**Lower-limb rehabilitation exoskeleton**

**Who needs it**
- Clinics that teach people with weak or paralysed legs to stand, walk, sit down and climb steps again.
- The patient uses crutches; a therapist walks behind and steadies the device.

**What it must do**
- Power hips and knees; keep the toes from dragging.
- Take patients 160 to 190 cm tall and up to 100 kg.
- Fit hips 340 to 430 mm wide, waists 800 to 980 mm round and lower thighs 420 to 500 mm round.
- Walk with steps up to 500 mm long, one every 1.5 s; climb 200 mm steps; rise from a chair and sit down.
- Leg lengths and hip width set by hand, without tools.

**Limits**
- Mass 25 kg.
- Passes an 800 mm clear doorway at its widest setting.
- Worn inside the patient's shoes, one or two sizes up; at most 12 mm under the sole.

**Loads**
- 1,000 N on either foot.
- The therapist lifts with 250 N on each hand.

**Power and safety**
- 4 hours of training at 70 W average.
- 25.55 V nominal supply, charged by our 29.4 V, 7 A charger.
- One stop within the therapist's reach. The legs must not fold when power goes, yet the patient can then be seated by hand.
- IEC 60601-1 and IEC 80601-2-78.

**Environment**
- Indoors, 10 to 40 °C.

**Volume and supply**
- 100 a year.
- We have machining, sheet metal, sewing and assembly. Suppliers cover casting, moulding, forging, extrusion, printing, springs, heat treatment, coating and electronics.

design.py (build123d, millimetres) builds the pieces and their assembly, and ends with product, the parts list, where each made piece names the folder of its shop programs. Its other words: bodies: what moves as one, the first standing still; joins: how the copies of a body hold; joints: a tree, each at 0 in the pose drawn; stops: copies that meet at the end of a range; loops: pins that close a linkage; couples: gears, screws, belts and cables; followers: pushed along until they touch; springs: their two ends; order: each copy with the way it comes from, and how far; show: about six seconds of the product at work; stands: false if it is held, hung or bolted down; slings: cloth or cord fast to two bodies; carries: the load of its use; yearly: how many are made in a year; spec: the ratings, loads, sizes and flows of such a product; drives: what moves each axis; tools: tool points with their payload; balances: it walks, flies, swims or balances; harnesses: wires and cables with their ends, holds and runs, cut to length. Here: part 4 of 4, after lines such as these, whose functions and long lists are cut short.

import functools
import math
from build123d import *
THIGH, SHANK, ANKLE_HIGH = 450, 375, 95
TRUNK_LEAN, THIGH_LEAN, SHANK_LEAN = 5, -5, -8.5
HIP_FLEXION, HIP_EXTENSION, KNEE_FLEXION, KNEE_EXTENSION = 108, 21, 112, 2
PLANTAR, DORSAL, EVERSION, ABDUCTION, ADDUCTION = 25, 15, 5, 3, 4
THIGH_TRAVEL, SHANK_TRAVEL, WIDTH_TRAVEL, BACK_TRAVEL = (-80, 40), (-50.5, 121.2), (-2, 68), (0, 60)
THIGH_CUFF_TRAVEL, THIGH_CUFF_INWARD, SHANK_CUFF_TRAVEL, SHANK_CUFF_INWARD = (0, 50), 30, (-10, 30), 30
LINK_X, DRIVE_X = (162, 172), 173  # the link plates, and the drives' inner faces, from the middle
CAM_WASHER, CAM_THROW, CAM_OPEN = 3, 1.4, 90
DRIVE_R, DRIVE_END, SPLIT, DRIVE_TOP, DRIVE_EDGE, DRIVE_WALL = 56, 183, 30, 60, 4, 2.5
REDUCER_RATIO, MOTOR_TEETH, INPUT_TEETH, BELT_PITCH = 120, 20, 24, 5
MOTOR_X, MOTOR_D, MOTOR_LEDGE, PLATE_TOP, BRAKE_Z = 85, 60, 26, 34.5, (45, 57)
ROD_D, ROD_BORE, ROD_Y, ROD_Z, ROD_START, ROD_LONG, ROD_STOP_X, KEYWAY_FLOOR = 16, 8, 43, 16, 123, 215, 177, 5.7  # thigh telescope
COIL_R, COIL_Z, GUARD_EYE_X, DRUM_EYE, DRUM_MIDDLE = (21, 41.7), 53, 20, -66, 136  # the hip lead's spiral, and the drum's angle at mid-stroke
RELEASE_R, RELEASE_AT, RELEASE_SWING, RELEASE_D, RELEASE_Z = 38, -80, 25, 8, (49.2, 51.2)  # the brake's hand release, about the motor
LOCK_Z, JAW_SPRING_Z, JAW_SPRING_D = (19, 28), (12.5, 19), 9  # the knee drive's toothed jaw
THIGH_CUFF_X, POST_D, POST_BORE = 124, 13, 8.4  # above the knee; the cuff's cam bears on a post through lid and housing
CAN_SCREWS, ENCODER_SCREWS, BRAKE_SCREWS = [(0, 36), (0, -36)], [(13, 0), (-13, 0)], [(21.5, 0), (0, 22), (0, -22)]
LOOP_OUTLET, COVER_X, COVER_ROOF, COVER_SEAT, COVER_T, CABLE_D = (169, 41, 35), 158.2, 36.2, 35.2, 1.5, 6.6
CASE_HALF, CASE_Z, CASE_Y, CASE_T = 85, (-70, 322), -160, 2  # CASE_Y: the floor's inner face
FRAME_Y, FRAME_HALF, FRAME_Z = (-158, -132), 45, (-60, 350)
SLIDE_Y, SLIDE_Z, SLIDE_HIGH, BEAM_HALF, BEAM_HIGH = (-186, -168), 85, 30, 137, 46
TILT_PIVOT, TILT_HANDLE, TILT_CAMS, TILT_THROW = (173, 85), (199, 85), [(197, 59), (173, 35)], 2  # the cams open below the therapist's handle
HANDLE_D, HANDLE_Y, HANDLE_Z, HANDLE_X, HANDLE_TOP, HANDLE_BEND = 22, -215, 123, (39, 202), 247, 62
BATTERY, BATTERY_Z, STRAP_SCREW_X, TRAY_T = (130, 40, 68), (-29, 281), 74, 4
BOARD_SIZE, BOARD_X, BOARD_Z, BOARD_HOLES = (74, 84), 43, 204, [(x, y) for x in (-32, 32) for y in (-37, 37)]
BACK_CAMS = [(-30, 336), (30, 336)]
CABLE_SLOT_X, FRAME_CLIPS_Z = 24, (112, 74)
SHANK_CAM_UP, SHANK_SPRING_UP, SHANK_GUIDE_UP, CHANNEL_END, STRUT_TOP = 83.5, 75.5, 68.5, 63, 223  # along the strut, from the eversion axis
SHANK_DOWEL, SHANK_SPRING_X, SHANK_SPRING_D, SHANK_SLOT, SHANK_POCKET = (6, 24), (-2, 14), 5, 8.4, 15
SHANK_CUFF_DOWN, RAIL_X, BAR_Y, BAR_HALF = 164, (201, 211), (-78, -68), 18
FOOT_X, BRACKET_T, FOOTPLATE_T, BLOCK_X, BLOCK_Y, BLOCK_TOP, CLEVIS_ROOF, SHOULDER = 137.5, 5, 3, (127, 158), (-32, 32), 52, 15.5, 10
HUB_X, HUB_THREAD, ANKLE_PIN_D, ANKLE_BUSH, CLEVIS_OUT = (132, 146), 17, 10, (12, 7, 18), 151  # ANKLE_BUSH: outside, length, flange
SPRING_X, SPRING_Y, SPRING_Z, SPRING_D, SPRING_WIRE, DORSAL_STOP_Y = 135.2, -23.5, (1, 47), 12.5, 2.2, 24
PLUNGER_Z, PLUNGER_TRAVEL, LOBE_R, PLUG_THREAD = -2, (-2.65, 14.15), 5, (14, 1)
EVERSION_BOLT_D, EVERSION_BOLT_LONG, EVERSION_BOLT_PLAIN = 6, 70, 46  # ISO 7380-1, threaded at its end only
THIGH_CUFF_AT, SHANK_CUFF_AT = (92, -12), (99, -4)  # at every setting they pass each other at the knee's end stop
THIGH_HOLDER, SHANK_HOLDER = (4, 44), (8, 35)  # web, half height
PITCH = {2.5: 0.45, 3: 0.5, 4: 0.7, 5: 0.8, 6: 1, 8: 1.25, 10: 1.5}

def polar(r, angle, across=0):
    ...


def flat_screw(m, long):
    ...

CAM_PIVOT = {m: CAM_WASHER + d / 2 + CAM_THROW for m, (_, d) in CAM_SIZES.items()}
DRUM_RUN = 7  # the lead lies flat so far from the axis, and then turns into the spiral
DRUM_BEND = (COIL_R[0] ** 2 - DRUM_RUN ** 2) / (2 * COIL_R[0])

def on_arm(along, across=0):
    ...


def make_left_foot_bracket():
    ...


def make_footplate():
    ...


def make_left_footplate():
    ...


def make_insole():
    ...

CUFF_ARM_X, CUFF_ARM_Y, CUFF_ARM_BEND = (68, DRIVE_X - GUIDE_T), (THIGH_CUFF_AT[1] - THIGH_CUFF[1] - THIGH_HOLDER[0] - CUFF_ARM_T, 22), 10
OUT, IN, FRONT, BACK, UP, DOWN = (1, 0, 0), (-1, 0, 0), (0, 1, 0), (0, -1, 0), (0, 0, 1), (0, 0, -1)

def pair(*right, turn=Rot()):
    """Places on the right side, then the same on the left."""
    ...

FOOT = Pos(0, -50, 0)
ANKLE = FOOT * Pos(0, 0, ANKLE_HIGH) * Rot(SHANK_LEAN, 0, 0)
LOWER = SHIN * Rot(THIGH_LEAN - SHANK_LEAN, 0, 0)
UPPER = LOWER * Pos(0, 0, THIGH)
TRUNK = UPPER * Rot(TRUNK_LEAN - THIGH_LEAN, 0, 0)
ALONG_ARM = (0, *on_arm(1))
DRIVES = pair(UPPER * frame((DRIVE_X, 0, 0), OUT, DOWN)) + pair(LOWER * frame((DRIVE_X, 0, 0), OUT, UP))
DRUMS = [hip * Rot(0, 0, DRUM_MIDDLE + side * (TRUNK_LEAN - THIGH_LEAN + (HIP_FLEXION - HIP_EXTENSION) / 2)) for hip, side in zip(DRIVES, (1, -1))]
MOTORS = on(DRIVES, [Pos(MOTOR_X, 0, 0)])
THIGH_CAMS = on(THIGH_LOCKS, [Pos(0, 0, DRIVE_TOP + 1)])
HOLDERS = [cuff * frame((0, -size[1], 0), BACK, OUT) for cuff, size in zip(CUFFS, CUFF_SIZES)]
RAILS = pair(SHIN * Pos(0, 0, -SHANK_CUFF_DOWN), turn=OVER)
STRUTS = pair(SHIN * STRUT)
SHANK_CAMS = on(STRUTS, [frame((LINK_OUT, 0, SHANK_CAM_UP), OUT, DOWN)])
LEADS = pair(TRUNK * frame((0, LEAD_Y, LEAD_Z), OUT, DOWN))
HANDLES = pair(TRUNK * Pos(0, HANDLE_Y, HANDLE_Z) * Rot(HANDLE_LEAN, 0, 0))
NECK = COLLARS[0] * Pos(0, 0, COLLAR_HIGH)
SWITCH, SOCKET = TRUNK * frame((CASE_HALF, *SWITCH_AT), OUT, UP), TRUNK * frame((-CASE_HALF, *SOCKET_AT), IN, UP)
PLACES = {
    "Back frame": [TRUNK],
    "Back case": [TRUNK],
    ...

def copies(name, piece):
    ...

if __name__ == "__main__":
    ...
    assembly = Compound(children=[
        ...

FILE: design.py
        *copies("Left foot bracket", make_left_foot_bracket()),  # Left foot bracket
        *copies("Footplate", make_footplate()),  # Footplate
        *copies("Left footplate", make_left_footplate()),  # Left footplate
        *copies("Footplate screw", flat_screw(4, 8)),  # Footplate screw
        *copies("Insole", make_insole()),  # Insole
    ])


# ======== Product
AL, HARD_AL, SHEET, ALLOY = "aluminium 6061-T6", "aluminium 7075-T6", "aluminium 5052-H32", "alloy steel 42CrMo4"
STAINLESS, FREE_STAINLESS, CLOTH_BLACK, COATED = "stainless steel 304", "stainless steel 303", "#19191b fabric", "#2c2c30 plastic"
HARD_STAINLESS, SPRING_STAINLESS, CAM_PAINT = "stainless steel 420", "stainless spring steel 301", "#38383c paint"
THIGH_CAM, SHANK_CAM = "cam lever clamp 2500 N with stud M6x60", "cam lever clamp 5000 N with stud M8x25"
REDUCER = "strain wave reducer, flat component set, size 25, 120:1"
ROLLER = "crossed roller bearing 60 x 76 x 8"
MOTOR = "frameless brushless motor 60 x 15, 24 V 150 W, 0.42 N m, 3400 rpm, with leads"
BRAKE = "spring-applied brake 24 V 6 W, 0.8 N m, with latching hand release and leads"
JOINT_ENCODER, MOTOR_ENCODER = "absolute magnetic ring encoder, 16 bit, SSI, 3.3 V", "incremental magnetic kit encoder, 1024 lines with index, 3.3 V"
CHAFE = "hook-and-loop cinch strap 50 x 180 with steel loop and sew-on tab"
MAIN_SWITCH, CLIP = "rotary switch 32 V 5 A, with leads", "self-adhesive cable clip 6 mm"


def made(folder, material, finish="#1e1e20 anodised aluminium", **more):
    return {"folder": folder, "material": material, "finish": finish, **more}


def unit(name, grams, finish="steel", **more):
    return {"bought": name, "grams": grams, "finish": finish, **more}


def thread(d, start, end, at=(0, 0), male=False, pitch=None):
    return {"male": male, "d": d, "pitch": pitch or PITCH[d], "from": [*at, start], "to": [*at, end]}


def cam(m, stud, newtons):
    return unit(f"cam lever clamp {newtons} N with stud M{m}x{stud}", round((24 + 0.2 * stud) * (m / 6) ** 2), CAM_PAINT, threads=[thread(m, 0, -stud, male=True)])


PIECES = {
    "Back frame": made("back_frame", AL),
    "Back case": made("back_case", SHEET, "black paint"),
    "Case screw": {"bought": "ISO7380 M4x10"},
    "Case corner": made("case_corner", AL),
    "Corner screw": {"bought": "ISO7380 M3x10"},
    "Floor nut": {"bought": "CLINCH M3"},
    "Wall nut": {"bought": "CLINCH M3"},
    "Standoff": {"bought": "STANDOFF M3x8"},
    "Main board": made("main_board", "FR4", "green plastic"),
    "Power board": made("power_board", "FR4", "green plastic"),
    "Back board screw": {"bought": "ISO7380 M3x6"},
    "Battery": unit("lithium-ion battery pack 7S2P 25.55 V 5.7 Ah of high-rate cells, 30 A, 45 A for 10 s, charge 8 A, with lead and a protection board that cuts off at 60 A, at 9 A of charge, on voltage and on its thermistor", 760, "blue plastic"),
    "Battery pad": made("battery_pad", "foam", "dark grey foam"),
    "Battery tray": made("battery_tray", "acetal (POM)", "black plastic"),
    "Battery strap": made("battery_strap", STAINLESS, "stainless steel"),
    "Strap screw": {"bought": "ISO7380 M3x10"},
    "Main switch": unit(MAIN_SWITCH, 30, "black plastic", threads=[thread(10, 0, 7, male=True, pitch=0.75)]),
    "Switch shaft": unit(MAIN_SWITCH, 10),
    "Switch nut": unit("panel nut M10x0.75", 2, threads=[thread(10, 0, 3, pitch=0.75)]),
    "Charge socket": unit("charge socket, 2 poles, 48 V 10 A, M16x1", 16, threads=[thread(16, 0, -16, male=True, pitch=1)]),
    "Socket nut": unit("panel nut M16x1", 3, threads=[thread(16, 0, 3, pitch=1)]),
    "Back shield": made("back_shield", "PC-ABS", "#3a3a3e plastic"),
    "Shield mount": made("shield_mount", "PA12", "black plastic"),
    "Mount insert": {"bought": "INSERT M4x6"},
    "Shield screw": {"bought": "ISO7380 M4x10"},
    "Shield washer": unit("nylon washer 4.3 x 16 x 1", 0.2, "black plastic"),
    "Pelvic beam": made("pelvic_beam", HARD_AL),
    "Beam screw": {"bought": "ISO10642 M6x20"},
    "Width slide": made("width_slide", HARD_AL),
    "Left width slide": made("left_width_slide", HARD_AL),
    "Width cam": cam(6, 25, 2000),
    "Width nut": made("width_nut", ALLOY, "blackened steel", threads=[{"male": False, "d": 10, "pitch": 1.5, "from": [-5, 0, 0], "to": [5, 0, 0]}]),
    "Width nut screw": {"bought": "ISO4762 M4x16"},
    "Nut dowel": {"bought": "ISO2338 5x16"},
    "Width screw": made("width_screw", FREE_STAINLESS, "stainless steel", threads=[thread(10, 1, 79, male=True)]),
    "Width bush": made("width_bush", "acetal (POM)", "black plastic"),
    "Bush screw": {"bought": "ISO10642 M3x12"},
    "Knob": made("knob", AL, "#8c8c92 anodised aluminium"),
    "Knob set screw": {"bought": "ISO4026 M4x6"},
    "Handle block": made("handle_block", AL),
    "Block screw": {"bought": "ISO4762 M6x25"},
    "Block dowel": {"bought": "ISO2338 5x16"},
    "Handle": made("handle", STAINLESS, "stainless steel"),
    "Handle screw": {"bought": "ISO7380 M5x30"},
    "Grip": unit("foam grip tube 22 x 30, 150 long", 14, "#222224 rubber", material="foam"),
    "Handle collar": made("handle_collar", FREE_STAINLESS, "stainless steel"),
    "Pendant collar": made("pendant_collar", FREE_STAINLESS, "stainless steel"),
    "Emergency stop button": unit("emergency stop button, 16 mm, normally closed, 30 V 3 A, turn to reset, with leads", 14, "dark grey plastic", threads=[thread(16, 0, -8, male=True, pitch=1)]),
    "Pendant": made("pendant", "PA12", "black plastic"),
    "Pendant lid": made("pendant_lid", "PA12", "black plastic"),
    "Pendant screw": {"bought": "TAPPING 2.2x6.5"},
    "Keypad": unit("self-adhesive keypad, 3 keys, 12 V 50 mA, with leads", 6, "dark grey rubber"),
    "Back plate": made("back_plate", HARD_AL, "#404044 anodised aluminium"),
    "Back pad": made("back_pad", "foam", CLOTH_BLACK),
    "Back nut": made("back_nut", STAINLESS, "stainless steel"),
    "Back cam": cam(6, 15, 2000),
    "Frame clip": unit(CLIP, 1, "black plastic"),
    "Pelvic shell": made("pelvic_shell", "ABS", "black plastic"),
    "Shell washer": {"bought": "ISO7089 M4"},
    "Shell screw": {"bought": "ISO7380 M4x10"},
    "Pelvic liner": made("pelvic_liner", "foam", CLOTH_BLACK),
    "Corset": made("corset", "fabric", CLOTH_BLACK),
    "Corset plate": made("corset_plate", AL),
    "Corset screw": {"bought": "ISO7380 M4x16"},
    "Corset liner": made("corset_liner", "foam", CLOTH_BLACK),
    "Corset panel": made("corset_panel", "fabric", CLOTH_BLACK),
    "Panel liner": made("panel_liner", "foam", CLOTH_BLACK),
    "Corset filler": made("corset_filler", "foam", CLOTH_BLACK),
    "Panel filler": made("panel_filler", "foam", CLOTH_BLACK),
    "Lower belt": made("lower_belt", "fabric", CLOTH_BLACK),
    "Upper belt": made("upper_belt", "fabric", COATED),
    "Belt loop": unit(CHAFE, 5),
    "Loop tab": unit(CHAFE, 1, CLOTH_BLACK, material="fabric"),
    "Belt tail": unit(CHAFE, 7, CLOTH_BLACK, material="fabric"),
    "Belt buckle": unit("side-release buckle 50 mm", 22, "black plastic"),
    "Buckle rivet": {"bought": "RIVET 4x5"},
    "Pelvic arm": made("pelvic_arm", HARD_AL),
    "Left pelvic arm": made("left_pelvic_arm", HARD_AL),
    "Tilt pin": unit("shoulder screw ISO 7379 12 x 20, M10", 42, "blackened steel", threads=[thread(10, -20, -36, male=True)]),
    "Tilt handle": made("tilt_handle", FREE_STAINLESS, "stainless steel"),
    "Tilt set screw": {"bought": "ISO4026 M4x6"},
    "Tilt cam": cam(8, 30, 4000),
    "Arm cover": made("arm_cover", SHEET),
    "Arm cover screw": {"bought": "ISO7380 M3x6"},
    "Grommet": unit("cable grommet, bore 6.5, for a 12 mm hole", 1, "black rubber", material="rubber"),
    "Drive housing": made("drive_housing", AL),
    "Drive lid": made("drive_lid", AL),
    "Lid screw": {"bought": "ISO4762 M3x16"},
    "Output bearing outer ring": unit(ROLLER, 50),
    "Output bearing inner ring": unit(ROLLER, 44),
    "Bearing cap": made("bearing_cap", HARD_AL),
    "Bearing cap screw": {"bought": "ISO10642 M3x10"},
    "Lip seal": unit("radial shaft seal 63 x 71 x 4, NBR", 5, "black rubber", material="rubber NBR"),
    "Output hub": made("output_hub", ALLOY, "blackened steel"),
    "Output flange": made("output_flange", ALLOY, "blackened steel"),
    "Flange screw": {"bought": "ISO10642 M3x12"},
    "Link screw": {"bought": "ISO4762 M5x20"},
    "Wire tube": made("wire_tube", FREE_STAINLESS, "stainless steel"),
    "Joint encoder ring": unit(JOINT_ENCODER, 9, "dark grey plastic"),
    "Joint encoder head": unit(JOINT_ENCODER, 8, "black plastic"),
    "Encoder head screw": {"bought": "ISO4762 M2.5x20"},
    "Flexspline": unit(REDUCER, 50),
    "Flexspline screw": {"bought": "ISO7380 M5x12"},
    "Flexspline spring pin": unit("slotted spring pin ISO 8752 4x12", 0.7, "blackened steel"),
    "Circular spline": unit(REDUCER, 125),
    "Spline spring pin": unit("slotted spring pin ISO 8752 4x12", 0.7, "blackened steel"),
    "Wave generator": unit(REDUCER, 65),
    "Wave generator screw": {"bought": "ISO10642 M3x8"},
    "Input shaft": made("input_shaft", ALLOY, "blackened steel"),
    "Input bearing outer ring": {"bought": "BEARING 6802"},
    "Input bearing inner ring": {"bought": "BEARING 6802"},
    "Input cap": made("input_cap", AL, "aluminium"),
    "O-ring": {"bought": "ORING 66x1.5"},
    "Spline screw": {"bought": "ISO10642 M3x16"},
    "Input pulley": made("input_pulley", HARD_AL, "aluminium"),
    "Input pulley set screw": {"bought": "ISO4026 M3x8"},
    "Toothed belt": unit("toothed belt HTD 280-5M, 7 wide", 7, "black rubber", material="rubber"),
    "Motor pulley": made("motor_pulley", HARD_AL, "aluminium"),
    "Motor pulley set screw": {"bought": "ISO4026 M3x8"},
    "Motor can": made("motor_can", AL, "aluminium"),
    "Motor plate": made("motor_plate", AL, "aluminium"),
    "Motor can screw": {"bought": "ISO10642 M3x8"},
    "Motor screw": {"bought": "ISO7380 M4x16"},
    "Motor stator": unit(MOTOR, 160, "copper"),
    "Motor rotor": unit(MOTOR, 55),
    "Rotor shaft": made("rotor_shaft", ALLOY, "blackened steel"),
    "Motor bearing outer ring": {"bought": "BEARING 688"},
    "Motor bearing inner ring": {"bought": "BEARING 688"},
    "Motor encoder": unit(MOTOR_ENCODER, 6, "black plastic", threads=[thread(3, 28.5, 24.5, s) for s in ENCODER_SCREWS]),
    "Motor encoder ring": unit(MOTOR_ENCODER, 2, "dark grey plastic"),
    "Motor encoder screw": {"bought": "ISO10642 M3x10"},
    "Brake": unit(BRAKE, 130),
    "Brake disc": unit(BRAKE, 15),
    "Brake release": unit(BRAKE, 13),
    "Brake screw": {"bought": "ISO10642 M3x16"},
    "Belt guard": made("belt_guard", "PA12", "black plastic"),
    "Guard screw": {"bought": "ISO4762 M3x25"},
    "Cable drum": made("cable_drum", "PA12", "black plastic"),
    "Motor board": made("motor_board", "FR4", "green plastic"),
    "Thermal pad": unit("thermal pad 16 x 30 x 1, 3 W/mK, self-adhesive", 1, "grey rubber", material="silicone"),
    "Motor board screw": {"bought": "ISO7380 M3x6"},
    "Board cover": made("board_cover", "PA12", "black plastic"),
    "Mirrored board cover": made("mirrored_board_cover", "PA12", "black plastic"),
    "Board cover screw": {"bought": "ISO7380 M3x10"},
    "Thigh rod": made("thigh_rod", ALLOY, "zinc steel"),
    "Rod stop screw": {"bought": "ISO4026 M4x10"},
    "Rod jaw": made("rod_jaw", HARD_AL, "aluminium"),
    "Jaw screw": {"bought": "ISO7380 M6x25"},
    "Toothed jaw": made("toothed_jaw", ALLOY, "zinc steel"),
    "Jaw spring": made("jaw_spring", "spring steel", "blackened steel"),
    "Cam spacer": made("cam_spacer", FREE_STAINLESS, "stainless steel"),
    "Thigh cam": unit(THIGH_CAM, 16, CAM_PAINT),
    "Thigh cam stud": unit(THIGH_CAM, 20, threads=[thread(6, -30, -60, male=True)]),
    "Thigh cam washer": unit(THIGH_CAM, 4, CAM_PAINT),
    "Upper sleeve": made("upper_sleeve", "fabric", COATED),
    "Lower sleeve": made("lower_sleeve", "fabric", COATED),
    "Left lower sleeve": made("left_lower_sleeve", "fabric", COATED),
    "Upper hem": made("upper_hem", "fabric", COATED),
    "Lower hem": made("lower_hem", "fabric", COATED),
    "Thigh gaiter": made("thigh_gaiter", "fabric", CLOTH_BLACK),
    "Upper zip": unit("water-repellent open-end zip no. 5, 136 long", 2, "black plastic", material="fabric"),
    "Lower zip": unit("water-repellent open-end zip no. 5, 156 long", 2, "black plastic", material="fabric"),
    "Gaiter zip": unit("water-repellent open-end zip no. 5, 91 long", 2, "black plastic", material="fabric"),
    "Upper sleeve tape": unit("self-adhesive hook-and-loop tape 25 x 80, heavy", 2, CLOTH_BLACK, material="fabric"),
    "Lower sleeve tape": unit("self-adhesive hook-and-loop tape 25 x 50", 1.5, CLOTH_BLACK, material="fabric"),
    "Hip gaiter outer": made("hip_gaiter_outer", "fabric", CLOTH_BLACK),
    "Hip gaiter inner": made("hip_gaiter_inner", "fabric", CLOTH_BLACK),
    "Left hip gaiter outer": made("left_hip_gaiter_outer", "fabric", CLOTH_BLACK),
    "Left hip gaiter inner": made("left_hip_gaiter_inner", "fabric", CLOTH_BLACK),
    "Knee gaiter outer": made("knee_gaiter_outer", "fabric", CLOTH_BLACK),
    "Knee gaiter inner": made("knee_gaiter_inner", "fabric", CLOTH_BLACK),
    "Left knee gaiter outer": made("left_knee_gaiter_outer", "fabric", CLOTH_BLACK),
    "Left knee gaiter inner": made("left_knee_gaiter_inner", "fabric", CLOTH_BLACK),
    "Hip gaiter tape": unit("self-adhesive hook-and-loop tape 22 x 22", 0.5, CLOTH_BLACK, material="fabric"),
    "Knee gaiter tape": unit("self-adhesive hook-and-loop tape 10 x 22", 0.5, CLOTH_BLACK, material="fabric"),
    "Cuff guide": made("cuff_guide", AL),
    "Cuff guide screw": {"bought": "ISO10642 M4x12"},
    "Thigh cuff arm": made("thigh_cuff_arm", HARD_AL, "#404044 anodised aluminium"),
    "Thigh cuff cam": cam(8, 75, 5000),
    "Cuff nut": made("cuff_nut", STAINLESS, "stainless steel"),
    "Thigh cuff holder": made("thigh_cuff_holder", AL),
    "Shank cuff holder": made("shank_cuff_holder", AL),
    "Shank holder screw": {"bought": "ISO7380 M6x14"},
    "Shank holder washer": unit("large washer ISO 7093 M6", 3, "blackened steel"),
    "Thigh holder screw": {"bought": "ISO7380 M5x12"},
    "Thigh cuff plate": made("thigh_cuff_plate", SPRING_STAINLESS, "stainless steel"),
    "Cuff plate": made("cuff_plate", SPRING_STAINLESS, "stainless steel"),
    "Thigh cuff screw": {"bought": "ISO7380 M4x10"},
    "Shank cuff screw": {"bought": "ISO7380 M4x10"},
    "Thigh cuff shell": made("thigh_cuff_shell", "PP", "black plastic", flexible=True),
    "Thigh cuff liner": made("thigh_cuff_liner", "foam", CLOTH_BLACK),
    "Thigh cuff pad": made("thigh_cuff_pad", "foam", CLOTH_BLACK),
    "Thigh cuff band": made("thigh_cuff_band", "fabric", COATED),
    "Thigh cuff strap": unit("toothed ladder strap 22 x 230, polyurethane", 12, "black rubber", material="TPU"),
    "Shank cuff shell": made("shank_cuff_shell", "PP", "black plastic", flexible=True),
    "Shank cuff liner": made("shank_cuff_liner", "foam", CLOTH_BLACK),
    "Shank cuff pad": made("shank_cuff_pad", "foam", CLOTH_BLACK),
    "Shank cuff band": made("shank_cuff_band", "fabric", COATED),
    "Shank cuff strap": unit("toothed ladder strap 22 x 200, polyurethane", 11, "black rubber", material="TPU"),
    "Ratchet buckle": unit("sew-on ratchet buckle clip for a 22 mm strap", 16, "#77777c paint"),
    "Ladder rivet": {"bought": "RIVET 6x7"},
    "Band rivet": {"bought": "RIVET 6x3.5"},
    "Knee link": made("knee_link", HARD_AL),
    "Left knee link": made("left_knee_link", HARD_AL),
    "Shank cuff rail": made("shank_cuff_rail", HARD_AL),
    "Shank cuff bar": made("shank_cuff_bar", HARD_AL),
    "Cuff bar screw": {"bought": "ISO7380 M5x16"},
    "Shank cuff cam": cam(8, 20, 5000),
    "Shank slider": made("shank_slider", HARD_AL),
    "Left shank slider": made("left_shank_slider", HARD_AL),
    "Shank nut": made("shank_nut", FREE_STAINLESS, "stainless steel"),
    "Shank spring": made("shank_spring", "spring steel", "blackened steel"),
    "Shank cam": unit(SHANK_CAM, 24, CAM_PAINT),
    "Shank cam stud": unit(SHANK_CAM, 26, threads=[thread(8, -10, -25, male=True)]),
    "Shank cam washer": unit(SHANK_CAM, 6, CAM_PAINT),
    "Shank dowel": {"bought": "ISO2338 6x24"},
    "Ankle block": made("ankle_block", HARD_AL, "#55524f anodised aluminium"),
    "Left ankle block": made("left_ankle_block", HARD_AL, "#55524f anodised aluminium"),
    "Eversion bolt": unit("part-threaded button head screw M6 x 70, class 10.9, ISO 7380-1, thread 24 long", 16, "blackened steel", threads=[thread(EVERSION_BOLT_D, -EVERSION_BOLT_PLAIN, -EVERSION_BOLT_LONG, male=True)]),
    "Ankle knob": made("ankle_knob", HARD_AL),
    "Eversion stop screw": {"bought": "ISO7380 M4x25"},
    "Eversion jack screw": {"bought": "ISO4026 M8x10"},
    "Dorsal stop screw": {"bought": "ISO4026 M8x16"},
    "Ankle plug": made("ankle_plug", FREE_STAINLESS, "stainless steel", threads=[thread(PLUG_THREAD[0], 0, BLOCK_TOP - SPRING_Z[1], male=True, pitch=PLUG_THREAD[1])]),
    "Ankle spring": made("ankle_spring", "spring steel", "blackened steel"),
    "Ankle plunger": made("ankle_plunger", HARD_STAINLESS, "stainless steel"),
    "Ankle pin": made("ankle_pin", FREE_STAINLESS, "stainless steel"),
    "Ankle clip": {"bought": "DIN6799 7"},
    "Ankle hub": made("ankle_hub", FREE_STAINLESS, "stainless steel", threads=[thread(HUB_THREAD, 6, 14, male=True, pitch=1)]),
    "Hub nut": unit("slotted lock nut DIN 981 KM3, M17x1", 13, threads=[thread(HUB_THREAD, 0, 5, pitch=1)]),
    "Ankle bush": unit("flanged plain bush 10 x 12 x 7, PTFE on bronze and steel, 250 MPa at rest, 140 MPa swinging", 3),
    "Foot bracket": made("foot_bracket", HARD_STAINLESS, "black paint"),
    "Left foot bracket": made("left_foot_bracket", HARD_STAINLESS, "black paint"),
    "Footplate": made("footplate", SPRING_STAINLESS, "stainless steel"),
    "Left footplate": made("left_footplate", SPRING_STAINLESS, "stainless steel"),
    "Footplate screw": {"bought": "ISO10642 M4x8"},
    "Insole": made("insole", "foam", "#7c7c7c rubber"),
}
SIDES = ("right", "left")


def share(k, shares, *names):
    """The copies of these pieces that belong to the k-th of so many like units."""
    out = []
    for name in names:
        if shares == 2 and f"Left {name.lower()}" in PLACES:
            out.append(f"Left {name.lower()}-1" if k else f"{name}-1")
        else:
            each = len(PLACES[name]) // shares
            out += [f"{name}-{k * each + i + 1}" for i in range(each)]
    return out


every = functools.partial(share, 0, 1)


def point(place, *xyz):
    return [round(v, 3) for v in (place * Pos(*xyz)).position]


def way(place, direction):
    return [round(v, 6) for v in (place * Pos(*direction)).position - place.position]


def place_of(copy):
    name, _, number = copy.rpartition("-")
    return PLACES[name][int(number) - 1]


def put(names, side=UP, travel=60, place=None):
    """A step of assembly; side is the way it comes from, in the first copy's own frame."""
    return {"put": names, "from": way(place or place_of(names[0]), side), "travel": travel}


def wrap(names):
    # cloth and straps are laid round what they cover, and a belt is slipped over its pulleys before the motor is slid out
    return {"put": names, "in_place": "wound"}


def aside(name, first, steps, side=UP, travel=60):
    """A group that is built on its first copy and then put in."""
    return [{"group": name, "steps": [{"put": first}, *steps]}, put([f"@{name}"], side, travel, place_of(first[0]))]


def joint(name, kind, parent, child, place, axis, span=None, **more):
    return {"name": name, "type": kind, "on": parent, "moves": child, "at": point(place, 0, 0, 0), "axis": way(place, axis), **({"range": list(span)} if span else {}), **more}


def join(kind, these, those):
    return [[a, those[i * len(those) // len(these)], kind] for i, a in enumerate(these)]


bodies = {"pelvis": every("Back frame"), "back rest": every("Back plate", "Back pad"), "switch knob": every("Switch shaft") + share(2, 3, "Knob", "Knob set screw")}
joints = [joint("back height", "slide", "pelvis", "back rest", TRUNK * Pos(0, FRAME_Y[1], BACK_CAMS[0][1]), UP, BACK_TRAVEL, holds_by=["Back nut-1", "Back plate-1"]),
          joint("main switch", "hinge", "pelvis", "switch knob", SWITCH, UP, (0, 90), holds_by=["Main switch-1", "Switch shaft-1"])]
joins = [*join("press", every("Floor nut", "Wall nut", "Standoff"), every("Back case")), *join("press", every("Mount insert"), every("Shield mount")),  # the inserts are melted in
         *join("glue", every("Shield mount"), every("Back shield")), *join("glue", every("Battery pad"), every("Battery strap")), *join("glue", every("Frame clip"), every("Back frame")),
         *join("glue", every("Grip"), every("Handle")), *join("glue", every("Pendant collar", "Handle collar"), every("Handle")), ["Pendant-1", "Pendant collar-1", "glue"], ["Keypad-1", "Pendant-1", "glue"],
         ["Back pad-1", "Back plate-1", "glue"], ["Corset liner-1", "Corset-1", "glue"], *join("glue", every("Pelvic liner"), every("Pelvic shell")),  # these liners and the cuffs' hold by hook-and-loop
         *join("glue", every("Corset filler", "Panel filler"), every("Corset liner", "Panel liner")),  # by self-adhesive hook-and-loop too
         *join("sew", every("Upper belt"), every("Corset")), *join("sew", every("Belt tail"), every("Lower belt", "Upper belt")),
         *join("stake", every("Buckle rivet"), every("Belt buckle")), *join("sew", every("Loop tab", "Panel liner"), every("Corset panel"))]
couples, drives, followers, loops, stops, springs, slings = [], [], [], [], [], [], []
BOARD_COVERS = ["Mirrored board cover-1", "Board cover-1", "Board cover-2", "Mirrored board cover-2"]


def add_drive(k, name, case, output):
    """Enters one drive's bodies, joins and gearing, and gives its steps of assembly."""
    d = functools.partial(share, k, 4)
    input_outer, input_inner, motor_outer, motor_inner = (d(f"{n} ring") for n in ("Input bearing outer", "Input bearing inner", "Motor bearing outer", "Motor bearing inner"))
    bodies[case] += input_outer[1:] + motor_outer + BOARD_COVERS[k:k + 1] + d(
        "Drive housing", "Drive lid", "Lid screw", "Output bearing outer ring", "Bearing cap", "Bearing cap screw", "Lip seal", "Joint encoder head", "Encoder head screw", "Circular spline", "Spline spring pin", "Input cap", "O-ring",
        "Spline screw", "Toothed belt", "Motor can", "Motor plate", "Motor can screw", "Motor screw", "Motor stator", "Motor encoder", "Motor encoder screw", "Brake", "Brake screw", "Belt guard", "Guard screw",
        "Motor board", "Thermal pad", "Motor board screw", "Board cover screw", "Rod stop screw")
    bodies[output] += input_outer[:1] + d("Output bearing inner ring", "Output hub", "Output flange", "Flange screw", "Link screw", "Wire tube", "Joint encoder ring", "Flexspline", "Flexspline screw", "Flexspline spring pin")
    bodies[f"{name} input"] = input_inner + d("Input shaft", "Wave generator", "Wave generator screw", "Input pulley", "Input pulley set screw")
    bodies[f"{name} rotor"] = motor_inner + d("Rotor shaft", "Motor rotor", "Motor encoder ring", "Motor pulley", "Motor pulley set screw", "Brake disc")
    bodies[f"{name} brake release"] = d("Brake release")
    joints.append(joint(f"{name} brake release", "hinge", case, f"{name} brake release", MOTORS[k] * Pos(0, 0, sum(RELEASE_Z) / 2), UP, (0, RELEASE_SWING), holds_by=d("Brake", "Brake release")))
    spin = (UP, DOWN)[k % 2]
    joints.extend([joint(f"{name} input", "hinge", case, f"{name} input", DRIVES[k] * Pos(0, 0, SPLIT), spin), joint(f"{name} rotor", "hinge", case, f"{name} rotor", MOTORS[k] * Pos(0, 0, 20), spin)])
    couples.extend([{"follows": f"{name} input", "drive": name, "ratio": REDUCER_RATIO, "between": d("Wave generator", "Flexspline"), "unit": True},
                    {"follows": f"{name} rotor", "drive": f"{name} input", "between": d("Motor pulley", "Input pulley"), "belt": d("Toothed belt")[0]}])
    drives.append({"joint": name, "by": d("Motor stator", "Motor rotor"), "rated": 45, "peak": 115, "speed": 140, "brake": True})  # 0.42 N m x 144 x 0.75
    for kind, these, those in (("press", input_inner, d("Input shaft")), ("press", motor_inner, d("Rotor shaft")), ("press", motor_outer, d("Motor can", "Motor plate")),
                               ("press", d("Lip seal"), d("Bearing cap")), ("press", d("Flexspline spring pin", "Spline spring pin"), d("Output hub", "Drive housing")),
                               ("press", d("Wire tube"), d("Output hub")), ("glue", d("Joint encoder ring"), d("Output hub")), ("glue", d("Motor rotor", "Motor encoder ring"), d("Rotor shaft")),
                               ("glue", d("Motor stator", "Thermal pad"), d("Motor can", "Drive housing"))):
        joins.extend(join(kind, these, those))
    motor = [put([motor_outer[0], motor_inner[0]]), put(d("Motor stator")),
             *aside(f"{name} rotor", d("Rotor shaft"), [put(d("Motor rotor")), put(d("Motor encoder ring"))]),
             *aside(f"{name} motor plate", d("Motor plate"), [put([motor_outer[1], motor_inner[1]], DOWN), put(d("Motor encoder"), DOWN), put(d("Motor encoder screw"))]),
             put(d("Motor can screw")), put(d("Motor pulley")), put(d("Motor pulley set screw"))]
    # both bearings are pressed on while the input shaft stands on the anvil; their outer rings then slide into hub and cap, whose shoulders leave 0.2 of end float
    shaft = [put([input_outer[0], input_inner[0]], DOWN), put(d("Wave generator")), put(d("Wave generator screw")), put([input_outer[1], input_inner[1]])]
    return [*aside(f"{name} output", d("Output hub"), [put(d("Wire tube"), DOWN), put(d("Output bearing outer ring", "Output bearing inner ring"), DOWN), put(d("Joint encoder ring"))], DOWN),
            *aside(f"{name} bearing cap", d("Bearing cap"), [put(d("Lip seal"), DOWN)], DOWN), put(d("Bearing cap screw")), put(d("Output flange"), DOWN),
            *[put(d(n)) for n in ("Flange screw", "Joint encoder head", "Encoder head screw", "Flexspline spring pin", "Spline spring pin", "Flexspline", "Flexspline screw", "Circular spline")],
            *aside(f"{name} input", d("Input shaft"), shaft),
            *aside(f"{name} input cap", d("Input cap"), [put(d("O-ring"), DOWN)]),
            *[put(d(n)) for n in ("Spline screw", "Input pulley", "Input pulley set screw")],
            *aside(f"{name} motor", d("Motor can"), motor), wrap(d("Toothed belt")), put(d("Motor screw")), put(d("Brake", "Brake disc", "Brake release")),
            *[put(d(n)) for n in ("Brake screw", "Belt guard", "Guard screw", "Thermal pad")]]


def board_steps(k):
    return [put(share(k, 4, n)) for n in ("Motor board", "Motor board screw")]


def add_cuff(k, limb, body):
    c, s = functools.partial(share, k, 4), lambda *names: share(k % 2, 2, *[f"{limb} cuff {n}" for n in names])
    plates = s("plate") if limb == "Thigh" else share(k % 2, 2, "Cuff plate")
    bodies[body] += plates + s("holder", "shell", "liner", "pad", "band", "strap", "screw") + c("Ratchet buckle", "Ladder rivet", "Band rivet")
    joins.extend(join("sew", s("liner"), s("shell")) + join("glue", s("pad"), s("band")) + join("sew", c("Ratchet buckle"), s("band")))
    return [*aside(f"{body} shell", s("shell"), [put(s("pad"), FRONT), put(s("band"), FRONT, 90), put(c("Band rivet")), put(c("Ratchet buckle")), {"put": s("strap"), "in_place": "threaded"}, put(c("Ladder rivet"))], FRONT),
            put(plates, travel=20), put(s("screw"), travel=20), put(s("liner"), UP, 130)]


hip_stance, knee_stance = TRUNK_LEAN - THIGH_LEAN, THIGH_LEAN - SHANK_LEAN
pelvis_steps, leg_steps, closing_steps = [], [], []
for k, side in enumerate(SIDES):
    s = functools.partial(share, k, 2)
    mine = lambda place: pair(place)[k]
    slide, screw, arm, tilter, upper, lower, shank, slider, block, plunger, foot, thigh_cuff, rail, shank_cuff = (f"{side} {n}" for n in (
        "width slide", "width screw", "pelvic arm", "tilt handle", "upper thigh", "lower thigh", "shank", "lower shank", "ankle block", "ankle plunger", "foot", "thigh cuff", "shank cuff rail", "shank cuff"))
    thigh_lock, thigh_cam, shank_lock, shank_cam, cuff_arm = (f"{side} {n}" for n in ("thigh lock", "thigh cam", "shank lock", "shank cam", "thigh cuff arm"))
    bodies.update({
        slide: s("Width slide", "Width nut", "Width nut screw", "Nut dowel", "Tilt set screw"),
        screw: s("Width screw") + share(k, 3, "Knob", "Knob set screw"),
        arm: s("Pelvic arm", "Tilt pin", "Tilt cam", "Arm cover", "Arm cover screw", "Grommet", "Cable drum", "Hip gaiter tape"),
        tilter: s("Tilt handle"),
        upper: s("Rod jaw", "Thigh rod", "Jaw screw", "Upper sleeve", "Upper hem", "Upper zip", "Upper sleeve tape", "Hip gaiter outer", "Hip gaiter inner"),
        lower: s("Thigh cam stud", "Jaw spring", "Lower sleeve", "Lower hem", "Lower zip", "Thigh gaiter", "Gaiter zip", "Lower sleeve tape", "Cuff guide", "Cuff guide screw", "Thigh cuff cam", "Cuff nut", "Knee gaiter outer", "Knee gaiter inner"),
        thigh_lock: s("Toothed jaw", "Cam spacer", "Thigh cam washer"),
        thigh_cam: s("Thigh cam"),
        shank: s("Knee link", "Shank cuff cam", "Shank cam washer", "Shank dowel", "Shank spring", "Knee gaiter tape"),
        shank_lock: s("Shank nut", "Shank cam stud"),
        shank_cam: s("Shank cam"),
        slider: s("Shank slider", "Eversion stop screw"),
        block: s("Ankle block", "Eversion bolt", "Eversion jack screw", "Ankle knob", "Dorsal stop screw", "Ankle plug", "Ankle pin", "Ankle clip"),
        plunger: s("Ankle plunger", "Ankle spring"),
        foot: s("Foot bracket", "Ankle hub", "Hub nut", "Ankle bush", "Footplate", "Footplate screw", "Insole"),
        cuff_arm: s("Thigh cuff arm", "Thigh holder screw"),
        thigh_cuff: [],
        rail: s("Shank cuff rail", "Shank cuff bar", "Cuff bar screw"),
        shank_cuff: s("Shank holder screw", "Shank holder washer")})
    outward = BACK  # about this, in each side's own frame, the foot swings away from the middle
    across = (1 - 2 * k) * (DRIVE_X + 9)
    joints += [
        joint(f"{side} width wheel", "hinge", "pelvis", screw, LEADS[k] * Pos(0, 0, CASE_HALF + 4), DOWN, [360 * v / PITCH[10] for v in WIDTH_TRAVEL]),
        joint(f"{side} hip width", "slide", "pelvis", slide, mine(TRUNK * Pos(100, sum(SLIDE_Y) / 2, SLIDE_Z)), OUT, WIDTH_TRAVEL, holds_by=s("Width cam")[:1] + s("Width slide")),
        joint(f"{side} hip tilt", "hinge", slide, arm, mine(TRUNK * Pos(TILT_PIVOT[0], sum(SLIDE_Y) / 2, SLIDE_Z)), outward, (-ADDUCTION, ABDUCTION), holds_by=s("Tilt cam")[:1] + s("Width slide")),
        joint(f"{side} tilt handle", "hinge", slide, tilter, mine(TRUNK * Pos(TILT_HANDLE[0], sum(SLIDE_Y) / 2, SLIDE_Z)), outward),
        joint(f"{side} hip", "hinge", arm, upper, UPPER * Pos(across, 0, 0), OUT, (hip_stance - HIP_EXTENSION, hip_stance + HIP_FLEXION)),
        joint(f"{side} thigh length", "slide", upper, lower, DRIVES[k] * Pos(THIGH - DRIVE_END, 0, ROD_Z), OUT, THIGH_TRAVEL, holds_by=s("Toothed jaw") + s("Thigh rod")[:1], after={thigh_cam: CAM_OPEN, thigh_lock: CAM_THROW}),
        joint(thigh_cam, "hinge", lower, thigh_cam, THIGH_CAMS[k] * Pos(0, 0, CAM_PIVOT[6]), BACK, (0, CAM_OPEN), holds_by=s("Thigh cam", "Thigh cam washer")),
        joint(thigh_lock, "slide", lower, thigh_lock, THIGH_CAMS[k], UP, (0, CAM_THROW)),
        joint(f"{side} knee", "hinge", lower, shank, LOWER * Pos(across, 0, 0), IN, (-knee_stance - KNEE_EXTENSION, KNEE_FLEXION - knee_stance)),
        joint(f"{side} shank length", "slide", shank, slider, STRUTS[k] * Pos(0, 0, SHANK_CAM_UP), DOWN, SHANK_TRAVEL, holds_by=s("Shank nut", "Shank slider"), after={shank_cam: CAM_OPEN, shank_lock: CAM_THROW}),
        joint(shank_lock, "slide", shank, shank_lock, SHANK_CAMS[k], DOWN, (0, CAM_THROW)),
        joint(shank_cam, "hinge", shank_lock, shank_cam, SHANK_CAMS[k] * Pos(0, 0, CAM_PIVOT[8]), BACK, (0, CAM_OPEN), holds_by=s("Shank cam", "Shank cam washer")),
        joint(f"{side} eversion", "hinge", slider, block, STRUTS[k], outward, (0, EVERSION), holds_by=s("Eversion stop screw", "Ankle block")),  # the jack screw sets it and bears the stance load; lock screw and knob hold it there
        joint(f"{side} ankle", "hinge", block, foot, ANKLE * Pos((1 - 2 * k) * FOOT_X, 0, 0), OUT, (SHANK_LEAN - PLANTAR, SHANK_LEAN + DORSAL), holds_by="load"),
        joint(plunger, "slide", block, plunger, place_of(s("Ankle plunger")[0]), UP, PLUNGER_TRAVEL),
        joint(f"{side} thigh cuff depth", "slide", lower, cuff_arm, LOWER * Pos((1 - 2 * k) * CUFF_ARM_X[1], 0, THIGH_CUFF_X), FRONT, THIGH_CUFF_TRAVEL, holds_by=s("Cuff nut", "Thigh cuff arm")),
        joint(f"{side} thigh cuff inset", "slide", cuff_arm, thigh_cuff, HOLDERS[k] * Pos(0, 0, THIGH_HOLDER[0]), IN, (0, THIGH_CUFF_INWARD), holds_by=s("Thigh holder screw")[:1] + s("Thigh cuff holder")),
        joint(f"{side} shank cuff depth", "slide", shank, rail, RAILS[k] * Pos(RAIL_X[0], 0, 0), FRONT, SHANK_CUFF_TRAVEL, holds_by=s("Shank cuff cam", "Shank cuff rail")),
        joint(f"{side} shank cuff inset", "slide", rail, shank_cuff, RAILS[k] * Pos(SHANK_CUFF_AT[0], BAR_Y[1], 0), IN, (0, SHANK_CUFF_INWARD), holds_by=s("Shank cuff holder", "Shank cuff bar"))]
    couples.append({"follows": f"{side} hip width", "drive": f"{side} width wheel", "ratio": PITCH[10] / 360, "between": s("Width nut", "Width screw")})
    eccentric = place_of(s("Tilt handle")[0])
    loops.append({"between": [arm, tilter], "type": "slot", "at": point(eccentric, TILT_THROW, 0, -21), "axis": way(eccentric, UP), "along": way(eccentric, OUT)})
    # the plantar stop acts through the plunger, whose stem meets the plug
    stops += [{"joint": f"{side} ankle", "at": SHANK_LEAN + DORSAL, "between": s("Foot bracket", "Dorsal stop screw")}, {"joint": f"{side} ankle", "at": SHANK_LEAN - PLANTAR, "between": s("Foot bracket", "Ankle plunger")},
              {"joint": f"{side} eversion", "at": 0, "between": s("Eversion jack screw", "Shank slider")}]
    followers += [{"joint": plunger, "between": s("Ankle plunger", "Foot bracket"), "toward": -1},
                  {"joint": thigh_lock, "between": s("Thigh cam washer", "Thigh cam"), "toward": 1}, {"joint": shank_lock, "between": s("Shank cam", "Shank cam washer"), "toward": 1}]
    for name, (start, end), foot_on, head_on in (("Ankle spring", SPRING_Z, plunger, block), ("Jaw spring", JAW_SPRING_Z, lower, thigh_lock), ("Shank spring", SHANK_SPRING_X, shank, shank_lock)):
        springs.append({"copy": s(name)[0], "from": [foot_on, point(PLACES[name][k], 0, 0, 0)], "to": [head_on, point(PLACES[name][k], 0, 0, end - start)]})
    slings += [[copy, upper, arm] for copy in s("Hip gaiter outer", "Hip gaiter inner")] + [[copy, lower, shank] for copy in s("Knee gaiter outer", "Knee gaiter inner")]
    # sleeves and gaiters are sewn to the loop side of their tapes, and peel off its hook side; a tape's two sides are one piece
    joins += [*join("press", s("Ankle bush"), s("Ankle hub")), *join("press", s("Shank dowel"), s("Knee link")), *join("snap", s("Grommet"), s("Arm cover")), *join("glue", s("Insole"), s("Footplate")),  # the insole is of self-adhesive foam, and peels off for renewal
              *join("press", s("Nut dowel"), s("Width slide")), *join("press", s("Block dowel"), every("Back frame")), *join("glue", s("Cable drum"), share(k, 4, "Wire tube")), *join("glue", s("Eversion bolt"), s("Ankle block")),
              *join("glue", s("Upper sleeve tape", "Lower sleeve tape"), share(k, 4, "Drive lid") + share(2 + k, 4, "Drive lid")), *join("sew", s("Hip gaiter outer", "Lower sleeve"), s("Upper sleeve tape", "Lower sleeve tape")),
              *join("sew", s("Upper zip", "Lower zip", "Gaiter zip", "Thigh gaiter"), s("Upper sleeve", "Lower sleeve", "Thigh gaiter", "Lower sleeve")), *join("sew", s("Upper hem", "Lower hem"), s("Upper sleeve", "Lower sleeve")),
              *join("sew", s("Hip gaiter outer", "Hip gaiter inner", "Knee gaiter outer", "Knee gaiter inner"), s("Upper sleeve", "Lower sleeve")),
              *join("glue", s("Hip gaiter tape", "Knee gaiter tape"), s("Pelvic arm", "Knee link")), *join("sew", s("Hip gaiter outer", "Hip gaiter inner", "Knee gaiter outer", "Knee gaiter inner"), s("Hip gaiter tape", "Knee gaiter tape")),
              *join("sew", s("Hip gaiter outer", "Knee gaiter outer"), s("Hip gaiter inner", "Knee gaiter inner"))]
    top = [*aside("pendant", every("Pendant"), [put(every("Keypad"), BACK)]), put(every("Pendant lid"), OUT), put(every("Pendant screw"))] if k == 0 else [put(every("Emergency stop button"))]
    pelvis_steps += [
        put(s("Width slide"), (OUT, IN)[k], 140), put(s("Nut dowel")), put(s("Block dowel")), put(s("Width nut"), BACK), put(s("Width nut screw")), put(s("Width screw"), travel=90), put(s("Width bush")), put(s("Bush screw")),
        put(share(k, 3, "Knob"), travel=25), put(share(k, 3, "Knob set screw"), travel=20), put(s("Width cam")),
        put(s("Tilt handle")), put(s("Tilt set screw")), put(s("Pelvic arm"), FRONT), put(s("Tilt pin")), put(s("Tilt cam")),
        *aside(f"{side} handle", s("Handle block"), [{"group": f"{side} grip", "steps": [{"put": s("Handle")}, {"put": s("Grip"), "along": s("Handle")[0]}]}, put([f"@{side} grip"], OUT, 40, HANDLES[k]),
                                                     put(s("Handle screw")), put(every(("Pendant collar", "Handle collar")[k])), *top], BACK, 90), put(s("Block screw"))]
    leg_steps += [
        *aside(f"{side} hip drive", share(k, 4, "Drive housing"), [*add_drive(k, f"{side} hip", upper, arm), put(s("Cable drum")), put(s("Thigh rod"), travel=70), put(share(k, 4, "Rod stop screw")), put(s("Rod jaw")), put(s("Jaw screw")), *board_steps(k)]),
        put(share(k, 4, "Link screw")),
        *aside(f"{side} knee drive", share(2 + k, 4, "Drive housing"), add_drive(2 + k, f"{side} knee", lower, shank), IN, 80),
        put(share(2 + k, 4, "Rod stop screw")), put(s("Jaw spring")), put(s("Toothed jaw")), *board_steps(2 + k), put(s("Knee link"), (IN, OUT)[k]), put(share(2 + k, 4, "Link screw")),
        *aside(f"{side} arm cover", s("Arm cover"), [put(s("Grommet"))]), put(s("Arm cover screw"))]
    closing_steps += [
        put(BOARD_COVERS[k::2]), *[put(share(n, 4, name)) for n in (k, 2 + k) for name in ("Board cover screw", "Drive lid", "Lid screw")], put(s("Upper sleeve tape", "Lower sleeve tape")),
        *[put([tape]) for tape in s("Hip gaiter tape", "Knee gaiter tape")], put(s("Hip gaiter outer", "Knee gaiter outer"), (OUT, IN)[k]), put(s("Hip gaiter inner", "Knee gaiter inner"), (IN, OUT)[k]),
        *[wrap(s(n)) for n in ("Thigh gaiter", "Gaiter zip", "Lower sleeve", "Lower zip", "Upper sleeve", "Upper zip")], *[put([tape], BACK) for tape in s("Upper hem", "Lower hem")],
        put(s("Cam spacer")), put(s("Thigh cam stud", "Thigh cam", "Thigh cam washer"), travel=70), put(s("Cuff guide"), DOWN), put(s("Cuff guide screw")),
        *aside(f"{side} lower shank", s("Shank slider"), [
            *aside(f"{side} ankle", s("Ankle block"), [
                put(s("Dorsal stop screw"), DOWN),
                *aside(f"{side} foot", s("Foot bracket"), [*aside(f"{side} ankle hub", s("Ankle hub"), [put(s("Ankle bush")[:1])], DOWN), put(s("Hub nut")), put(s("Ankle bush")[1:]),
                                                           put(s("Footplate"), place=FOOT), put(s("Footplate screw")), put(s("Insole"), place=FOOT)], way(ANKLE, DOWN)),
                put(s("Ankle pin")), put(s("Ankle clip"), IN, 15), put(s("Ankle plunger")), put(s("Ankle spring")), put(s("Ankle plug"))], DOWN),
            put(s("Eversion bolt"), travel=70), put(s("Ankle knob")), put(s("Eversion stop screw")), put(s("Eversion jack screw"))], DOWN, 170),
        put(s("Shank dowel")), put(s("Shank spring")), put(s("Shank nut")), put(s("Shank cam stud", "Shank cam", "Shank cam washer")),
        *aside(thigh_cuff, s("Thigh cuff arm"), [put(s("Thigh cuff holder"), DOWN), put(s("Thigh holder screw")), *add_cuff(k, "Thigh", thigh_cuff)], BACK, 110), put(s("Cuff nut"), (FRONT, BACK)[k], 100), put(s("Thigh cuff cam"), travel=90),
        *aside(rail, s("Shank cuff rail"), [put(s("Shank cuff bar"), BACK), put(s("Cuff bar screw")), *aside(shank_cuff, s("Shank cuff holder"), add_cuff(2 + k, "Shank", shank_cuff), DOWN), put(s("Shank holder washer")), put(s("Shank holder screw"))], BACK, 100),
        put(s("Shank cuff cam"))]

order = [
    {"put": every("Back frame")}, put(every("Frame clip")),
    *aside("case", every("Back case"), [put(every("Floor nut")), put(share(0, 2, "Wall nut")), put(share(1, 2, "Wall nut")), put(every("Standoff"), DOWN)], BACK), put(every("Case screw")),
    put(every("Pelvic beam"), OUT, 230), put(every("Beam screw")), *pelvis_steps,
    put(every("Battery tray")), put(every("Case corner"), BACK), *[put([screw]) for screw in every("Corner screw")],
    put(every("Main board", "Power board")), put(every("Back board screw")), put(every("Battery")),
    *[step for k in (0, 1) for step in aside(f"battery strap {k + 1}", share(k, 2, "Battery strap"), [put(share(k, 2, "Battery pad"), DOWN)])], put(every("Strap screw")),
    put(every("Main switch", "Switch shaft"), DOWN, 30), put(every("Switch nut")), put(share(2, 3, "Knob")), put(share(2, 3, "Knob set screw")), put(every("Charge socket")), put(every("Socket nut"), travel=20),
    *leg_steps, *closing_steps,
    *aside("shield", every("Back shield"), [put(every("Shield mount"), FRONT, place=TRUNK), put(share(0, 2, "Mount insert")), put(share(1, 2, "Mount insert"))], BACK),
    *[put(share(k, 2, name)) for k in (0, 1) for name in ("Shield washer", "Shield screw")],
    put(every("Back plate"), FRONT), put(every("Back nut")), put(every("Back cam"), travel=20), put(every("Back pad"), FRONT),
    put(every("Pelvic shell"), FRONT, 200), put(every("Shell washer")), put(every("Shell screw")), put(every("Pelvic liner"), FRONT, 200), wrap(every("Corset")), put(every("Corset plate")), put(every("Corset screw")),
    *aside("front panel", every("Corset panel"), [put(every("Panel liner"), BACK, 90)], UP, 210),
    *[put([copy], OUT, 120) for copy in every("Lower belt", "Upper belt")], put(every("Belt loop", "Loop tab", "Belt tail"), FRONT, 100, TRUNK),
    *[put([copy]) for copy in every("Belt buckle", "Buckle rivet")], wrap(every("Corset liner")), put(every("Corset filler", "Panel filler"), DOWN, 120)]

# ======== Wiring
# PACK_RIGHT, PACK_LEFT: a 7S2P pack for each leg, 21 to 29.4 V. They meet only through diodes: two to the logic, and two ideal ones from the charger
# (7 A, 10 A fuse). Either pack may take all 7 A, at which its transistor loses 0.4 W. The charger's voltage holds the relays open, and the main board reads it.
# +24V_RIGHT, +24V_LEFT: a 25 A fuse and a 30 A relay each; 15 A with hip and knee at rated output, 24 A for the seconds of rising. The controller holds a leg to 30 A;
# both motors at their peak and at full speed would take 38 A, inside the pack's 45. AWG12 to 24 A terminals
# on the hip's board; from there through a slow 10 A fuse and the thigh loop to the knee's (7.5 A, 12 A in rising).
# The relays close once their rails are precharged through 47 ohms; the main board reads both rails, and so finds a welded contact.
# +24V_LOGIC: behind a 3 A fuse and the main switch; from it 5 V 1 A for the main board (3.3 V there). The keypad goes to the main board's J2.
# STOP: +24V_LOGIC behind the stop button. It alone feeds the relays' coils and, through 1 A a leg, the brakes and the 12 V of the gates:
# the button cuts the legs, turns the bridges off and closes the brakes, whatever contacts, programs or generating motors do. The main board stays on.
# With the stop pressed or the packs flat, the therapist lets each brake go by its hand release and seats the wearer.
# Each motor board serves its motor (J4, 24 A terminals; 7.5 A, 19 A at the peak), joint encoder (J5), motor encoder (J6) and brake (J7, 0.25 A).
def socket(board, ref, **more):
    return {"board": board, "ref": ref, **more}


def lead(copy, at, out, row, pitch, place=None, by="lead"):
    place = place or place_of(copy)
    return {"on": copy, "by": by, "at": point(place, *at), "out": way(place, out), "row": way(place, row), "pitch": pitch}


def hold(copy, at=(0, 0, 5), along=OUT):
    return {"by": copy, "at": point(place_of(copy), *at), "along": way(place_of(copy), along)}


def taped(copy, at, along):
    return {**hold(copy, at, along), "by": "tape", "on": copy}


def via(place, *spots):
    return [point(place, *s) for s in spots]


def wires(size, amps, nets, colours):
    return [[net, f"a.{pin}", f"b.{pin}", f"{size} {colour}", amps] for pin, (net, colour) in enumerate(zip(nets.split(), colours.split()), 1)]


def can_pair(a, b, high, low):
    return {"cables": [{"kind": "2x0.14 twisted pair, PTFE robot cable", "d": 1.8, "from": a, "to": b, "cores": [["CANH", high, high, "yellow", 0.05], ["CANL", low, low, "green", 0.05]]}]}


def harness(name, after, a, b, cores, *runs, **holds):
    return {"name": name, "after": after, "ends": {"a": a, "b": b}, "holds": holds, "runs": list(runs), "wires": cores}


def down_the_handle(side):
    bend = [polar(HANDLE_BEND, -angle) for angle in (0, 30, 60, 90)]
    return via(HANDLES[0], *[(side * (HANDLE_X[1] - HANDLE_BEND + x), 0, HANDLE_BEND + z) for x, z in bend], (side * (HANDLE_X[0] - 6), 0, 0))


POWER, MAIN, CASE_FITTED = "Power board-1", "Main board-1", "Socket nut-1"
harnesses = [
    harness("Upper battery", CASE_FITTED, lead("Battery-2", (-52, -16, BATTERY[1]), UP, OUT, 5), socket(POWER, "J1", keyed="either pack fits either socket"), wires("AWG12 silicone", 24, "GND PACK_LEFT", "black red"),
            ["a", 58, *via(TRUNK, (-57, -217, 252)), "b"]),
    harness("Lower battery", CASE_FITTED, lead("Battery-1", (-20, 18, BATTERY[1]), (0, 0.8, 0.6), OUT, 5), socket(POWER, "J2", keyed="either pack fits either socket"), wires("AWG12 silicone", 24, "GND PACK_RIGHT", "black red"),
            {"via": ["a", 140, *via(TRUNK, (-22, -216, 15), (-30, -213, 85)), "block", 141, *via(TRUNK, (-24, -222, 180), (-23, -222, 224)), "b"], "cover": "tape"}, block=taped("Handle block-2", (21.6, 13, 0), UP)),
    harness("Main switch", CASE_FITTED, lead("Main switch-1", (0, 0, -26), DOWN, OUT, 6), socket(POWER, "J3"), wires("AWG22 silicone", 1.5, "+24V_LOGIC BATT", "orange red"),
            ["a", 90, *via(TRUNK, (30, -202, 234), (0, -198, 231)), "b"]),
    harness("Charge", CASE_FITTED, lead("Charge socket-1", (0, 0, -16), DOWN, FRONT, 5, by="solder"), socket(POWER, "J4"), wires("AWG18 silicone", 7, "CHARGE GND", "red black"),
            ["a", 65, *via(TRUNK, (-52, -203, 216), (-43, -205, 230)), "b"]),
    harness("Board link", CASE_FITTED, socket(POWER, "J8"), socket(MAIN, "J1"), wires("AWG28 PTFE", 0.4, "+5V GND CANH CANL DRIVES_ON V_BATT V_STOP V_LEFT V_RIGHT V_CHARGE", "red black yellow green white blue grey violet brown orange"),
            ["a", 55, *via(TRUNK, (0, -192, 181)), "b"]),
    harness("Emergency stop", CASE_FITTED, lead("Emergency stop button-1", (0, 0, -24), DOWN, OUT, 4), socket(POWER, "J7"), wires("AWG24 silicone", 1.2, "+24V_LOGIC STOP", "red yellow"),
            {"via": ["a", 375, *down_the_handle(-1), *via(TRUNK, (-28, -217, 140), (-60, -208, 168)), "b"], "cover": "sleeve"}),
    harness("Keypad", CASE_FITTED, lead("Keypad-1", (0, -20, 25), FRONT, OUT, 1.25), socket(MAIN, "J2"), wires("AWG28 PTFE", 0.01, "GND KEY_1 KEY_2 KEY_3", "black white blue grey"),
            {"via": ["a", 405, *via(NECK, (-2, -3, 18), (0, 0, -8)), *down_the_handle(1), *via(TRUNK, (24, -208, 142)), "b"], "cover": "sleeve"})]
for k, name in enumerate(("Right hip", "Left hip", "Right knee", "Left knee")):
    d, n = DRIVES[k], k + 1
    board, fitted = f"Motor board-{n}", f"Motor board screw-{2 * n}"
    harnesses += [
        harness(f"{name} motor", fitted, lead(f"Motor stator-{n}", (15, -20.5, 39.5), OUT, FRONT, 2.4), socket(board, "J4", out=way(d, FRONT)), wires("AWG14 PTFE", 7.5, "W V U", "blue green yellow"),
                ["a", 70, *via(d, (118, -20, 46), (130, -16, 48), (139, -6, 44), (146, -10, 39)), "b"]),
        harness(f"{name} joint encoder", fitted, lead(f"Joint encoder head-{n}", (4, 49, SPLIT), UP, FRONT, 1), socket(board, "J5"), wires("AWG28 PTFE", 0.05, "+3V3 GND SSI_CLK SSI_DATA", "red black white blue"),
                ["a", 95, *via(d, (14, 45, 39)), "plate", 65, *via(d, (110, 33, 42), (130, 31, 47)), "b"], plate=taped(f"Motor plate-{n}", (0, 32, PLATE_TOP + 1.2), OUT)),
        harness(f"{name} motor encoder", fitted, lead(f"Motor encoder-{n}", (15, 20.5, 39.5), OUT, FRONT, 1), socket(board, "J6"), wires("AWG28 PTFE", 0.05, "+3V3 GND ENC_A ENC_B ENC_Z", "red black white blue grey"),
                ["a", 36, *via(d, (119, 16, 46)), "b"]),
        harness(f"{name} brake", fitted, lead(f"Brake-{n}", (*polar(26, -25), 53), (*polar(1, -25), 0), (*polar(1, 65), 0), 2), socket(board, "J7"), wires("AWG26 silicone", 0.25, "STOP BRAKE", "red white"), ["a", 27, "b"])]
for k, side in enumerate((1, -1)):
    n, hip, leg = k + 1, DRIVES[k], SIDES[k].title()
    trunk = lambda *spots: via(TRUNK, *[(side * x, y, z) for x, y, z in spots])
    board, either, column = f"Motor board-{n}", "the legs' leads differ in length", 12 * side - BOARD_X
    # The leg lead's ferrules and its small plug pass clips, grommet, wire tube and the eyes of drum and guard: it is threaded from the case, and drawn out the same way.
    eye = DRUMS[k] * Rot(0, 0, DRUM_EYE)
    start = 360 + (hip.inverse() * eye).orientation.Z
    spiral = [(*polar(COIL_R[0] + (COIL_R[1] - COIL_R[0]) * (i / 12) ** (3, 0.5)[k], start + (90 - start) * i / 12), COIL_Z) for i in range(1, 12)]  # standing, the right one is wound up
    channel = [(DRUM_RUN + x, y - DRUM_BEND, COIL_Z) for x, y in (polar(DRUM_BEND, angle) for angle in (90, 45, 0))]
    harnesses += [
        {"name": f"{leg} leg", "after": f"@{SIDES[k]} arm cover",
         "ends": {"a": socket(POWER, ("J6", "J5")[k], keyed=either), "c": socket(POWER, ("J10", "J9")[k], keyed=either), "b": socket(board, "J1", out=way(hip, IN)), "d": socket(board, "J8")},
         "holds": {"case": {"at": point(TRUNK, side * CABLE_SLOT_X, -184, 146), "along": way(TRUNK, FRONT)}, "slot": hold(f"Frame clip-{2 * n - 1}"), "frame": hold(f"Frame clip-{2 * n}"),
                   "arm": hold(f"Grommet-{n}", (0, 0, 0.5), UP), "groove": taped(share(k, 2, "Pelvic arm")[0], (side * 165.6, *on_arm(45)), ALONG_ARM),
                   "drum": hold(f"Cable drum-{n}", (*polar(COIL_R[0], DRUM_EYE), COIL_Z), (*polar(1, DRUM_EYE - 90), 0)), "guard": hold(f"Belt guard-{n}", (GUARD_EYE_X, COIL_R[1], COIL_Z))},
         "runs": [["a", (115, 95)[k], *via(TRUNK, (column, -212, 178), (side * CABLE_SLOT_X, -204, 152)), "case", 60, *trunk((CABLE_SLOT_X, -160, 138)), "slot", 39, "frame"], ["c", (85, 65)[k], *via(TRUNK, (column, -194, 160)), "case"],
                  {"via": ["frame", 245, *trunk((36, -145, 15), (80, -145, -4), (122, -132, 38)), "arm"], "cover": "braid"},
                  {"via": ["arm", 100, *trunk((181, *on_arm(113)), (166, *on_arm(86))), "groove", 130, *trunk((165.4, *on_arm(22)), (184, 0, 0)), *via(DRUMS[k], (0, 0, 44), *channel), "drum"], "cover": "braid"},
                  {"via": ["drum", 198, *via(hip, *spiral), "guard"], "cover": "braid"},
                  ["guard", 106, *via(hip, (60, 41, 49), (92, 45, 41)), "b"], ["guard", 122, *via(hip, (60, 36, 52), (92, 35, 51), (118, 28, 49)), "d"]],
         "wires": [*wires("AWG12 PTFE flex", 15, f"GND +24V_{leg.upper()}>+24V", "black brown"), [f"STOP_{leg.upper()}>STOP", "c.1", "d.1", "AWG26 PTFE orange", 0.6]], **can_pair("c", "d", "2", "3")},
        {**harness(f"{leg} thigh", share(k, 2, "Knee link")[0], socket(board, ("J3", "J2")[k]), socket(f"Motor board-{n + 2}", ("J2", "J3")[k]),
                   [[net, f"a.{pin}", f"b.{pin}", size, amps] for net, pins, size, amps in ((("LOOP_3>LOOP_2", "LOOP_2>LOOP_3")[k], "12", "AWG20 silicone red", 3.75), ("GND", "56", "AWG20 silicone black", 3.75),
                                                                                            ("STOP", "3", "AWG26 PTFE orange", 0.3)) for pin in pins],
                   ["a", 12, "upper"], {"via": ["upper", 180, *via(hip, (176, -26 * side, 39), (185, 0, 44), (THIGH / 2, 20 * side, 45), (THIGH - 185, 0, 44), (THIGH - 176, -26 * side, 39)), "lower"], "cover": "braid"}, ["lower", 12, "b"],
                   **{end: hold(BOARD_COVERS[drive], (LOOP_OUTLET[0], hand * LOOP_OUTLET[1], LOOP_OUTLET[2]), (*polar(1, -45 * hand), 0)) for end, drive, hand in (("upper", k, -side), ("lower", k + 2, side))}),
         **can_pair("a", "b", "4", "8")}]


def stride(right_hip, right_knee, left_hip, left_knee, seconds):
    return {"move": {"right hip": right_hip + hip_stance, "right knee": right_knee - knee_stance, "left hip": left_hip + hip_stance, "left knee": left_knee - knee_stance,
                     "right ankle": -12 * (right_hip < -10), "left ankle": -12 * (left_hip < -10)}, "seconds": seconds}


product = {
    "name": "Lower-limb rehabilitation exoskeleton",
    "yearly": 100,
    "pieces": PIECES, "bodies": bodies, "joins": joins, "joints": joints, "stops": stops, "loops": loops, "couples": couples, "followers": followers, "springs": springs, "slings": slings,
    "stands": False,  # it is strapped to its wearer and held by the therapist, and doesn't stand alone
    "carries": [{"on": every("Footplate"), "newtons": 1000}],  # a wearer of 100 kg
    # the leg of a 100 kg wearer: the thigh's share at its cuff, the shank, the foot with its shoe
    "tools": [{"on": copy, "at": point(place_of(copy), *at), "payload_kg": kg} for name, at, kg in (("Thigh cuff shell", (0, 0, 0), 6), ("Shank cuff shell", (0, 0, 0), 4.6), ("Insole", (97, 60, 0), 1.9)) for copy in every(name)],
    "drives": drives, "harnesses": harnesses, "order": order,
    "balances": True,  # it walks; the balance is kept by the wearer's crutches and the therapist
    "show": [stride(30, 60, -8, 4, 0.7), stride(20, 4, -16, 12, 0.6), stride(-8, 4, 30, 60, 0.7), stride(-16, 12, 20, 4, 0.6),
             stride(68, 88, -8, 4, 1.1), stride(12, 6, -16, 12, 0.8), stride(-8, 4, 68, 88, 1.1), stride(-hip_stance, knee_stance, -hip_stance, knee_stance, 0.9)],
    "spec": {"grams": 25000, "volts": 25.55, "watts": 70, "run_hours": 4, "celsius": [10, 40],
             "loads": [{"on": handle, "newtons": 250, "way": list(UP)} for handle in every("Handle")]},  # the therapist helps the wearer up
}
